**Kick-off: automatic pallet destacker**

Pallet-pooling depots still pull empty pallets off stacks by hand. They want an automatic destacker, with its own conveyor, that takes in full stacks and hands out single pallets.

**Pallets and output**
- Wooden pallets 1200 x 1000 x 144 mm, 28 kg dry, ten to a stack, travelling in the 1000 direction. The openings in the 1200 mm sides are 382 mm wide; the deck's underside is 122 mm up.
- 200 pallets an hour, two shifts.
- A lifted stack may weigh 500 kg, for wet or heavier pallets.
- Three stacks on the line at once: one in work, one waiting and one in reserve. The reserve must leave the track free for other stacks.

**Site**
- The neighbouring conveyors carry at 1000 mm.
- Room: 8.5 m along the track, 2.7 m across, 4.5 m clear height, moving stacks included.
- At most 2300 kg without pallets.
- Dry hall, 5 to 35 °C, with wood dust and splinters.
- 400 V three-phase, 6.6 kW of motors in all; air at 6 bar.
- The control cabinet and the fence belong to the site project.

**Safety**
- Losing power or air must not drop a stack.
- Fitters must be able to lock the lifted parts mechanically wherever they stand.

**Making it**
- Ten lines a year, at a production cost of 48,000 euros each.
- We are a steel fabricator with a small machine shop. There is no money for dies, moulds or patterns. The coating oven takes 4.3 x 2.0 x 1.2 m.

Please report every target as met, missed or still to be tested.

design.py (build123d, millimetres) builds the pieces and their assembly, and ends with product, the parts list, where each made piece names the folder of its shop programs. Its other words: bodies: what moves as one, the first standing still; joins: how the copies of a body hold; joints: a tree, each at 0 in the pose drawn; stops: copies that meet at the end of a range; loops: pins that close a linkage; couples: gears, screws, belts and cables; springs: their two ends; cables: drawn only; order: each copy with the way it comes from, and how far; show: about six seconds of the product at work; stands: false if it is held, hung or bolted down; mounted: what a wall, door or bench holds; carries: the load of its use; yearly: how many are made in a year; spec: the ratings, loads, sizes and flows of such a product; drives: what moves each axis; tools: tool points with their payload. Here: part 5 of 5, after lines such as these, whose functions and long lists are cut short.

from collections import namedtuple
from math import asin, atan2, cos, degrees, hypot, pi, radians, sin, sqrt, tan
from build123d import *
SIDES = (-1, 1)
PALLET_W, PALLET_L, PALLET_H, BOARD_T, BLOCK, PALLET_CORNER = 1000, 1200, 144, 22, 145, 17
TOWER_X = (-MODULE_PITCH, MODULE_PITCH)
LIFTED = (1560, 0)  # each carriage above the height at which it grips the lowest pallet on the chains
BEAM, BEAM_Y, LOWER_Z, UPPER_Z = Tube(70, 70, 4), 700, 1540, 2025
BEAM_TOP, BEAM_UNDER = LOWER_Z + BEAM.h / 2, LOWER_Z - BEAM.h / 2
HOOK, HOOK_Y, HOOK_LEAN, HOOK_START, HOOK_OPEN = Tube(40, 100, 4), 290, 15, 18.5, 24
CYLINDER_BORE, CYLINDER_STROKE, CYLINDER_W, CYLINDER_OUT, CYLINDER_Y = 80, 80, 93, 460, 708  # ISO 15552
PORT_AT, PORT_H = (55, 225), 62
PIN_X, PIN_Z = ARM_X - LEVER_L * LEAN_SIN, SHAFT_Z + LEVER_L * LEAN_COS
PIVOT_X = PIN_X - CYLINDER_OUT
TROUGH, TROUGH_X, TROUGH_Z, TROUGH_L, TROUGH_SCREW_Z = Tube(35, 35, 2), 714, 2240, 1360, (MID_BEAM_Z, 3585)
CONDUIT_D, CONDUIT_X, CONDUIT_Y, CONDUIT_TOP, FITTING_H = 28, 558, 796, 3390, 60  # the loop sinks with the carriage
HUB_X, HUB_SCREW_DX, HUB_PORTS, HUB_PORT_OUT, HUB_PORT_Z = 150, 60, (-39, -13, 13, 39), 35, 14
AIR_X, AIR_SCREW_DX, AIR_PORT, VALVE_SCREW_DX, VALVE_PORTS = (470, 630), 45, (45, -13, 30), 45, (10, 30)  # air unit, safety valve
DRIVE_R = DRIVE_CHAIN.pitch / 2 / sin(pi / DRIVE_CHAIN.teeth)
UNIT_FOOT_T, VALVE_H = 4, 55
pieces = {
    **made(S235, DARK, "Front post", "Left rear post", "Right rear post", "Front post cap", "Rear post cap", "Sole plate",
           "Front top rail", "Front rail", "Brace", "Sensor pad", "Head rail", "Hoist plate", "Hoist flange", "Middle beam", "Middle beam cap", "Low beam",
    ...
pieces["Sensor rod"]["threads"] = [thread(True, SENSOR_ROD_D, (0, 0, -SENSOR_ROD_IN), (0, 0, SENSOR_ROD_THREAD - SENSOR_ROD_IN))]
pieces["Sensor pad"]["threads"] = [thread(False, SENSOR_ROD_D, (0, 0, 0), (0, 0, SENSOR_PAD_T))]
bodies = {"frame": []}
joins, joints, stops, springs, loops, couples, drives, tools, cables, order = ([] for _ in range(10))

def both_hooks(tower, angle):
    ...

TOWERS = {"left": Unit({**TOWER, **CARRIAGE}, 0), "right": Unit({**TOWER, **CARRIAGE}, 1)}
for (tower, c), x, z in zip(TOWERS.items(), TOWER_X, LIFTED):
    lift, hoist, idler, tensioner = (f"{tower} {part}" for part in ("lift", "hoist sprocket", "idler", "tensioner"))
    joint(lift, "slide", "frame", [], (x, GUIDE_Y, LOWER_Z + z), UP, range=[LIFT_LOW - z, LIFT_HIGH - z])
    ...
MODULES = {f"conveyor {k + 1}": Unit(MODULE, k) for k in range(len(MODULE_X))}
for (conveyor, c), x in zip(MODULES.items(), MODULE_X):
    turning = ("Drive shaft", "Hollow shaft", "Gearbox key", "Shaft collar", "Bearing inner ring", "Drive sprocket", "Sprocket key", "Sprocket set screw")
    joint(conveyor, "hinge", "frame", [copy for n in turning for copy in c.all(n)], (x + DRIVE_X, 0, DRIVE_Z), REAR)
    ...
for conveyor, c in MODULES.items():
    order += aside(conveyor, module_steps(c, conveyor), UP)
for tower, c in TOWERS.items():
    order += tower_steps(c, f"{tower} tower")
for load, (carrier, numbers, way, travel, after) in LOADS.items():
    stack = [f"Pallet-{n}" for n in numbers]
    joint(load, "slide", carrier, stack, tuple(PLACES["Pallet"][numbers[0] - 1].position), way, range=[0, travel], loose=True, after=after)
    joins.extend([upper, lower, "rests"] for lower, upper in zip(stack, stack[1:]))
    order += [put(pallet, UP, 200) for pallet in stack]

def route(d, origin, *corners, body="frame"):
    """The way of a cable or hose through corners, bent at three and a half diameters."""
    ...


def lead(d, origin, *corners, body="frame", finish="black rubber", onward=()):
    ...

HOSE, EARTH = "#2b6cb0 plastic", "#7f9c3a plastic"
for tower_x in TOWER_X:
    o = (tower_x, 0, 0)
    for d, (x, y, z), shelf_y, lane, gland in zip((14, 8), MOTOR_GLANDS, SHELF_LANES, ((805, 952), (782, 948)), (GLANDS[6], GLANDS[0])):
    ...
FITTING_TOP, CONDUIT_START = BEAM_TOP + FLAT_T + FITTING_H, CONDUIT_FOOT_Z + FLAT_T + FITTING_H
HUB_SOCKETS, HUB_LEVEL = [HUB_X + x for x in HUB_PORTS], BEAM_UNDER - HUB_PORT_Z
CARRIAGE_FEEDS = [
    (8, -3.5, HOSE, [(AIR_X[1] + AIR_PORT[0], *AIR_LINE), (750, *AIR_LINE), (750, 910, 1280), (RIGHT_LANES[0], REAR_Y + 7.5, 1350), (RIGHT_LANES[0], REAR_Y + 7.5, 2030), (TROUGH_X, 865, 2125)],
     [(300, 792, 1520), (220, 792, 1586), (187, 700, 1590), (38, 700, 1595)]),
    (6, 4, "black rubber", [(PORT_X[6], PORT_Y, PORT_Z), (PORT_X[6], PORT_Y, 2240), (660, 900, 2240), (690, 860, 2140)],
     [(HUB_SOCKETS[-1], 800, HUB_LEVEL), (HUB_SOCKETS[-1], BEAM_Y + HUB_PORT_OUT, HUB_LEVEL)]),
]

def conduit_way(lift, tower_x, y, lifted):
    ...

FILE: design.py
for tower, tower_x, lifted in zip(TOWERS, TOWER_X, LIFTED):
    o, lift = (tower_x, 0, lifted), f"{tower} lift"
    cables.append({"d": CONDUIT_D, "finish": "#4a4a4c plastic", "through": conduit_way(lift, tower_x, CONDUIT_Y, lifted)})
    for d, dy, finish, feed, ends in CARRIAGE_FEEDS:
        y = CONDUIT_Y + dy
        carried = route(d, o, (CONDUIT_X, y, FITTING_TOP), (CONDUIT_X, y, ends[0][2]), *ends, body=lift)
        lead(d, (tower_x, 0, 0), *feed, (TROUGH_X, y, feed[-1][2]), (TROUGH_X, y, CONDUIT_START), finish=finish, onward=conduit_way(lift, tower_x, y, lifted)[1:-1] + carried)
    from_hub = [[(x, BEAM_Y - HUB_PORT_OUT, HUB_LEVEL), (x, 635, HUB_LEVEL)] for x in HUB_SOCKETS]
    lead(4, o, *from_hub[1], (HUB_SOCKETS[1], 635, 1605), (0, 635, 1605), (0, BEAM_Y - 20, 1605), body=lift)
    for hand, s, start in zip(("left", "right"), SIDES, (from_hub[0], from_hub[3])):
        barrel = f"{tower} tower {hand} cylinder"
        for port, valve_port, rise in zip(PORT_AT, reversed(VALVE_PORTS), (50, 80)):
            lead(8, o, (s * valve_port, BEAM_Y, BEAM_TOP + VALVE_H), (s * valve_port, BEAM_Y, PIN_Z + PORT_H + rise),
                 (s * (PIVOT_X + port), CYLINDER_Y, PIN_Z + PORT_H + rise), (s * (PIVOT_X + port), CYLINDER_Y, PIN_Z + PORT_H), body=lift, finish=HOSE)
            for point in cables[-1]["through"][-3:]:
                point[0] = barrel
        lead(4, o, *start, (s * (PIVOT_X + 90), 635, LOWER_Z), (s * (PIVOT_X + 90), 635, PIN_Z), (s * (PIVOT_X + 90), CYLINDER_Y - CYLINDER_W / 2 + 2, PIN_Z), body=lift)
        for point in cables[-1]["through"][-3:]:
            point[0] = barrel


def chain_turn(travel):
    return round(degrees(travel / DRIVE_R))


product = {
    "name": "Automatic pallet destacker",
    "yearly": 10,
    "pieces": pieces,
    "bodies": bodies,
    "joins": joins,
    "joints": joints,
    "stops": stops,
    "springs": springs,
    "loops": loops,
    "couples": couples,
    "drives": drives,
    "tools": tools,
    "cables": cables,
    "order": order,
    "show": [
        {"move": both_hooks("right", HOOK_OPEN), "seconds": 0.5},
        {"move": {"right lift": PALLET_H}, "seconds": 0.6},
        {"move": both_hooks("right", 0), "seconds": 0.5},
        {"move": {"right lift": PALLET_H + 800, "upper stack": 800}, "seconds": 1.2},
        {"move": {"lowest pallet": 650, "conveyor 4": chain_turn(650), "waiting stack": 3550, **{f"conveyor {k}": -chain_turn(3550) for k in (1, 2, 3)}}, "seconds": 2},
        {"move": {"left lift": -LIFTED[0]}, "seconds": 1.5},
        {"move": both_hooks("left", HOOK_OPEN), "seconds": 0.5},
    ],
    "carries": [{"on": c.all("Finger"), "newtons": 4900} for c in TOWERS.values()],
    "stands": False,
    # Floor plates and levelling feet are each held by two M12 anchors, which belong to the floor
    "mounted": [copy for c in TOWERS.values() for copy in c.all("Floor plate")] + [copy for c in MODULES.values() for copy in c.all("Levelling foot")],
    "spec": {"grams": 1760000, "volts": 400, "watts": 6600},
}
